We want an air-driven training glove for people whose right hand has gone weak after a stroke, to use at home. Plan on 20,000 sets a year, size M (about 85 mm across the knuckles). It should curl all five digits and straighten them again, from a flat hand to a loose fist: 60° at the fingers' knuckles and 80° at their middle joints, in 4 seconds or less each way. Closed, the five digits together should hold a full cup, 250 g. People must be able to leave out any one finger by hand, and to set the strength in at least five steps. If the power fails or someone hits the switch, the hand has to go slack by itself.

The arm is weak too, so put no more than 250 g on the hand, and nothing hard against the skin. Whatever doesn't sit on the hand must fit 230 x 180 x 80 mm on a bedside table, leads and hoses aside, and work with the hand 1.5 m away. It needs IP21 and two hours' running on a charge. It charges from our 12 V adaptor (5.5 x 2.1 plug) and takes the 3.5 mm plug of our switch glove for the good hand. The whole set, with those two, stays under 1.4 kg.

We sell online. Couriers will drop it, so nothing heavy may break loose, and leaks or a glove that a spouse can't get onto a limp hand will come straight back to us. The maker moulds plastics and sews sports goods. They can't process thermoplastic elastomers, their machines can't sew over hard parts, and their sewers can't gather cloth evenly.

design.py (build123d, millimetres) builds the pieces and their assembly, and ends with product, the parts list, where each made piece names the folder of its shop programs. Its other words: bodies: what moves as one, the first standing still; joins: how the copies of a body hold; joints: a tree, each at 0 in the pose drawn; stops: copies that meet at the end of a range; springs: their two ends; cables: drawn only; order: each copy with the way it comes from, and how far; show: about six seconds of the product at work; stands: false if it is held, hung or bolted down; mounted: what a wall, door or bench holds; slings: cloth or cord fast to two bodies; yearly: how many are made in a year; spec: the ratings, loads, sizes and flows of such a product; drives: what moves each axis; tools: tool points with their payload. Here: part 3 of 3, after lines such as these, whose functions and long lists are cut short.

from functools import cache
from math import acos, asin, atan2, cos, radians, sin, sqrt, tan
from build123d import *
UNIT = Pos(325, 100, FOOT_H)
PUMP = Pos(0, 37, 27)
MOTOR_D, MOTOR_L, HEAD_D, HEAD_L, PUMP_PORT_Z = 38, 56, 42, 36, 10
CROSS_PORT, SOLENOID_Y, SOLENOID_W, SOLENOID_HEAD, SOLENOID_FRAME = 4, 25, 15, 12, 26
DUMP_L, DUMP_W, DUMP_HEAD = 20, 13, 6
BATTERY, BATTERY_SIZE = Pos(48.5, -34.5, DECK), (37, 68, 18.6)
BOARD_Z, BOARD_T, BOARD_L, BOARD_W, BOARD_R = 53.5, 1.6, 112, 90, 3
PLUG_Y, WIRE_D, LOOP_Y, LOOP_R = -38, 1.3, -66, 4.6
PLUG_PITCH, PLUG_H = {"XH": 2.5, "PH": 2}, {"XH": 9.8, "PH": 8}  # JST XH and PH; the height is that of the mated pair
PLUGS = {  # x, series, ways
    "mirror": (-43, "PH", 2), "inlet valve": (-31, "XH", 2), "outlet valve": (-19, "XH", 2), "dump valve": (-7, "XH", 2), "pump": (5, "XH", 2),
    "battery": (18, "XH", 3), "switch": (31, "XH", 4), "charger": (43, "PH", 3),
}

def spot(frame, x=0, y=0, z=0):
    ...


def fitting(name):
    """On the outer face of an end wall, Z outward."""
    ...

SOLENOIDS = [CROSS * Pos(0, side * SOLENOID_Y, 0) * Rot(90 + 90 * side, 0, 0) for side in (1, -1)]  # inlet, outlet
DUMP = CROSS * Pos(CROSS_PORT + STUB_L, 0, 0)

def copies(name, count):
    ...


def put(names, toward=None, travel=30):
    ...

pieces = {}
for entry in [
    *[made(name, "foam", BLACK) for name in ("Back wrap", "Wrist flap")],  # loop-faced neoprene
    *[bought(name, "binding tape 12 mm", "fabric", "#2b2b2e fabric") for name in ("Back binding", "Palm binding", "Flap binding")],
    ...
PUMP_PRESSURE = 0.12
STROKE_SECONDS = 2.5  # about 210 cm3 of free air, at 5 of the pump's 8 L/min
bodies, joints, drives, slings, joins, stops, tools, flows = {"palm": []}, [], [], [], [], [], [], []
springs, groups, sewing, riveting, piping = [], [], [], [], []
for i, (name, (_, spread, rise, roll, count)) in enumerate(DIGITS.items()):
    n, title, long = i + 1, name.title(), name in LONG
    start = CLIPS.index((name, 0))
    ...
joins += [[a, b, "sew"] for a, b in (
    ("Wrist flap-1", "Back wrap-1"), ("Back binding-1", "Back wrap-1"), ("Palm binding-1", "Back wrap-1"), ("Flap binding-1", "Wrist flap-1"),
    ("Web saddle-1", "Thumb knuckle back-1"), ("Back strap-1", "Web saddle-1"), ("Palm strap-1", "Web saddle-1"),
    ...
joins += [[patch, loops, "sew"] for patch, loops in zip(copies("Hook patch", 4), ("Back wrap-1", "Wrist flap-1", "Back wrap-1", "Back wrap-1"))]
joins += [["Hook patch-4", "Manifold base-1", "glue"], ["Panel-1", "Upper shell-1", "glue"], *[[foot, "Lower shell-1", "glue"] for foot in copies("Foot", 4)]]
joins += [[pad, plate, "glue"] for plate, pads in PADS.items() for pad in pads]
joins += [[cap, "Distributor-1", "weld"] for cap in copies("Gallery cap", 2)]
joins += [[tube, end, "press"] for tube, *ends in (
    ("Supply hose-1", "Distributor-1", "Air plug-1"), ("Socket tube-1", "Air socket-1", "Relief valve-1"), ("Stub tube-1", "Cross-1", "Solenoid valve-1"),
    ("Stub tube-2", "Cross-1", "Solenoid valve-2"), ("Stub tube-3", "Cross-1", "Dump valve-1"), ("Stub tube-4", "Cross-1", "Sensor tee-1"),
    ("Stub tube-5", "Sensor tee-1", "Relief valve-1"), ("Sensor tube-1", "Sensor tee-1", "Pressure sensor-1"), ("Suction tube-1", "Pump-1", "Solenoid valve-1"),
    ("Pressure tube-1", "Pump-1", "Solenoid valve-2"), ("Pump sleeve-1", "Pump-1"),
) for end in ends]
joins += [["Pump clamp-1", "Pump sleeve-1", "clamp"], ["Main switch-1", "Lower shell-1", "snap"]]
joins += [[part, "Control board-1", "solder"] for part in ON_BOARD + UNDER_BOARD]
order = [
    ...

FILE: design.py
    put(["Hand-1", *copies("First phalanx", 3), *copies("Second phalanx", 3), "Little phalanx-1", "Thumb phalanx-1", *copies("End phalanx", 5)], [0.95, 0, -0.3], 220),
]

# Rails: 7.4 V, 2 A, from the pack through fuse F1 and the main switch; 5 V, 0.1 A, from regulator U2, fed by that rail or the wall adaptor;
# 12 V, 1.5 A, from the wall adaptor to charger U5, which gives the pack 1.5 A up to 8.4 V, ends the charge by itself, and waits while the pack's thermistor reads too hot or cold.
# Pump, 1 A running: Q3, plug "pump". Solenoids, 0.2 A each: Q1 and Q2, plugs "inlet valve" and "outlet valve". Dump valve, 0.07 A: Q4, plug "dump valve".
# The mirror glove's switch: a controller input, plug "mirror". The pack's thermistor: U5, plug "battery".
# The main switch cuts all drives. It, the fuse, a flat pack or a reset of the controller lets the dump valve fall open.
# Leads on XH plugs are 0.33 mm2, for 3 A; those on PH plugs, "charger" and "mirror", are 0.22 mm2, for 2 A. The glove itself carries only air.
def lead(plug, pin, colour, between, end, into):
    """A wire from a plug under the board to a terminal; its first loop is the slack that lets the upper shell stand open."""
    x, series, ways = PLUGS[plug]
    x += (pin % ways - (ways - 1) / 2) * PLUG_PITCH[series]
    top = BOARD_Z - max(PLUG_H.values())
    loop = [((x, PLUG_Y, BOARD_Z - PLUG_H[series]), (0, 0, -1)), ((x, PLUG_Y - LOOP_R, top - LOOP_R), (0, -1, 0)), ((x, LOOP_Y, top - LOOP_R), (0, -1, 0)),
            ((x, LOOP_Y - LOOP_R, top - 2 * LOOP_R), (0, 0, -1)), ((x, LOOP_Y, top - 3 * LOOP_R), (0, 1, 0))]
    points = [Vector(loop[-1][0]), *[Vector(x, *p) if len(p) == 2 else Vector(p) for p in between], Vector(end)]
    headings = [*[(b - p).normalized() + (p - a).normalized() for a, p, b in zip(points, points[1:], points[2:])], Vector(into)]
    through = [["palm", spot(UNIT, *p), Vector(heading).normalized()] for p, heading in [*loop, *zip(points[1:], headings)]]
    return {"d": WIRE_D, "finish": f"{colour} plastic", "through": through}


def onto(tab, aside):
    """A wire crosses the clamp plate, comes down behind a valve, and turns onto its tab."""
    return [(tab.X + x, tab.Y + aside, z) for x, z in ((-12, 28.5), (-4, 28.5), (1, 28.2), (6, 22.5))]


cables = []
for pin, side, colour in ((0, -1, "red"), (-1, 1, "black")):  # a plug's first and last way
    pump_tab = spot(PUMP, MOTOR_L + 5, -side * 13)
    cables += [
        lead("pump", pin, colour, [(-57, 32), (-46, 35.5), (-30, 36), (30, -2 - 1.5 * side, 42), (58, 14 - 1.5 * side, 44 - 2 * side), (pump_tab.X + 7, pump_tab.Y - 1, 34)], pump_tab, (-1, 0, 0)),
        lead("switch", pin, "red", [(-42, 32), (42 + side, -18 - side, 34), (58, -3.5 * side - 1, 33)], spot(fitting("switch"), -3.5 * side, 0, -17), (1, 0, 0)),
        lead("charger", pin, colour, [(-56, 30.5), (56 + side, -44 - 1.5 * side, 34)], spot(fitting("charger"), -1.5 * side, 0, -13), (1, 0, 0)),
        lead("mirror", pin, "white", [(-56, 31), (-56 + side, -44 + side, 36)], spot(fitting("mirror"), side, 0, -13), (-1, 0, 0)),
    ]
    tab_x = SOLENOID_HEAD / 2 + SOLENOID_FRAME + 2
    for plug, tab, aside, run in (
        ("inlet valve", spot(SOLENOIDS[0], tab_x, 5 * side), 2.5, [(-48, 29), (-20 + side, -31 - side, 28), (-6 + side, -25 - side, 28), (-1 + side, -15 - 3.5 * side, 28.5)]),
        ("outlet valve", spot(SOLENOIDS[1], tab_x, -5 * side), 0, [(-60, 29), (-13, -54 - side, 26.5), (-3, -57 - 2 * side, 28)]),
        ("dump valve", spot(DUMP, DUMP_L + 2, -5 * side), 0, [(-52, 29.5), (-1 + side, -39 - 4 * side, 29)]),
    ):
        cables.append(lead(plug, pin, colour, run + onto(tab, aside), tab, (-1, 0, 0)))

for pin, colour in enumerate(("black", "yellow", "red")):
    end = spot(BATTERY, (pin - 3) * PLUG_PITCH["XH"], BATTERY_SIZE[1] / 2, -7)
    cables.append(lead("battery", pin, colour, [(-57, 33), (-46, 35.5), (-32, 35.5), (end.X - 7, -12, 31), (end.X, end.Y + 1, 28), (end.X, end.Y + 6, 22.5)], end, (0, -1, 0)))

GRIP = {"knuckle": 68, "middle joint": 80, "end joint": 48}
FIST = {drive["joint"]: GRIP[drive["joint"].partition(" ")[2]] for drive in drives} | {"little end joint": 85, "thumb knuckle": 22, "thumb end joint": 48}
OPEN = dict.fromkeys(FIST, 0)

product = {
    "name": "Pneumatic hand rehabilitation glove",
    "yearly": 20000,
    "pieces": pieces,
    "bodies": bodies,
    "joins": joins,
    "joints": joints,
    "stops": stops,
    "drives": drives,
    "tools": tools,
    "slings": slings,
    "springs": springs,
    "cables": cables,
    "order": order,
    "show": [
        {"move": FIST, "seconds": STROKE_SECONDS},
        {"move": {"index valve": 90}, "seconds": 0.4},
        {"move": {joint: angle / 2 * joint.startswith("index") for joint, angle in FIST.items()}, "seconds": STROKE_SECONDS},  # shut off and vented, the index finger goes slack
        {"move": {"index valve": 0}, "seconds": 0.4},
        {"move": OPEN, "seconds": STROKE_SECONDS},
    ],
    "stands": False,
    "mounted": ["Hand-1"],  # the wearer's arm holds the hand, and the pump unit stands on its own feet
    "spec": {"grams": 1200, "loads": [{"in": "Distributor-1", "bar": PUMP_PRESSURE * 10}], "volts": 7.4, "watts": 9.3, "run_hours": 2, "ip": 21, "flows": flows},
}
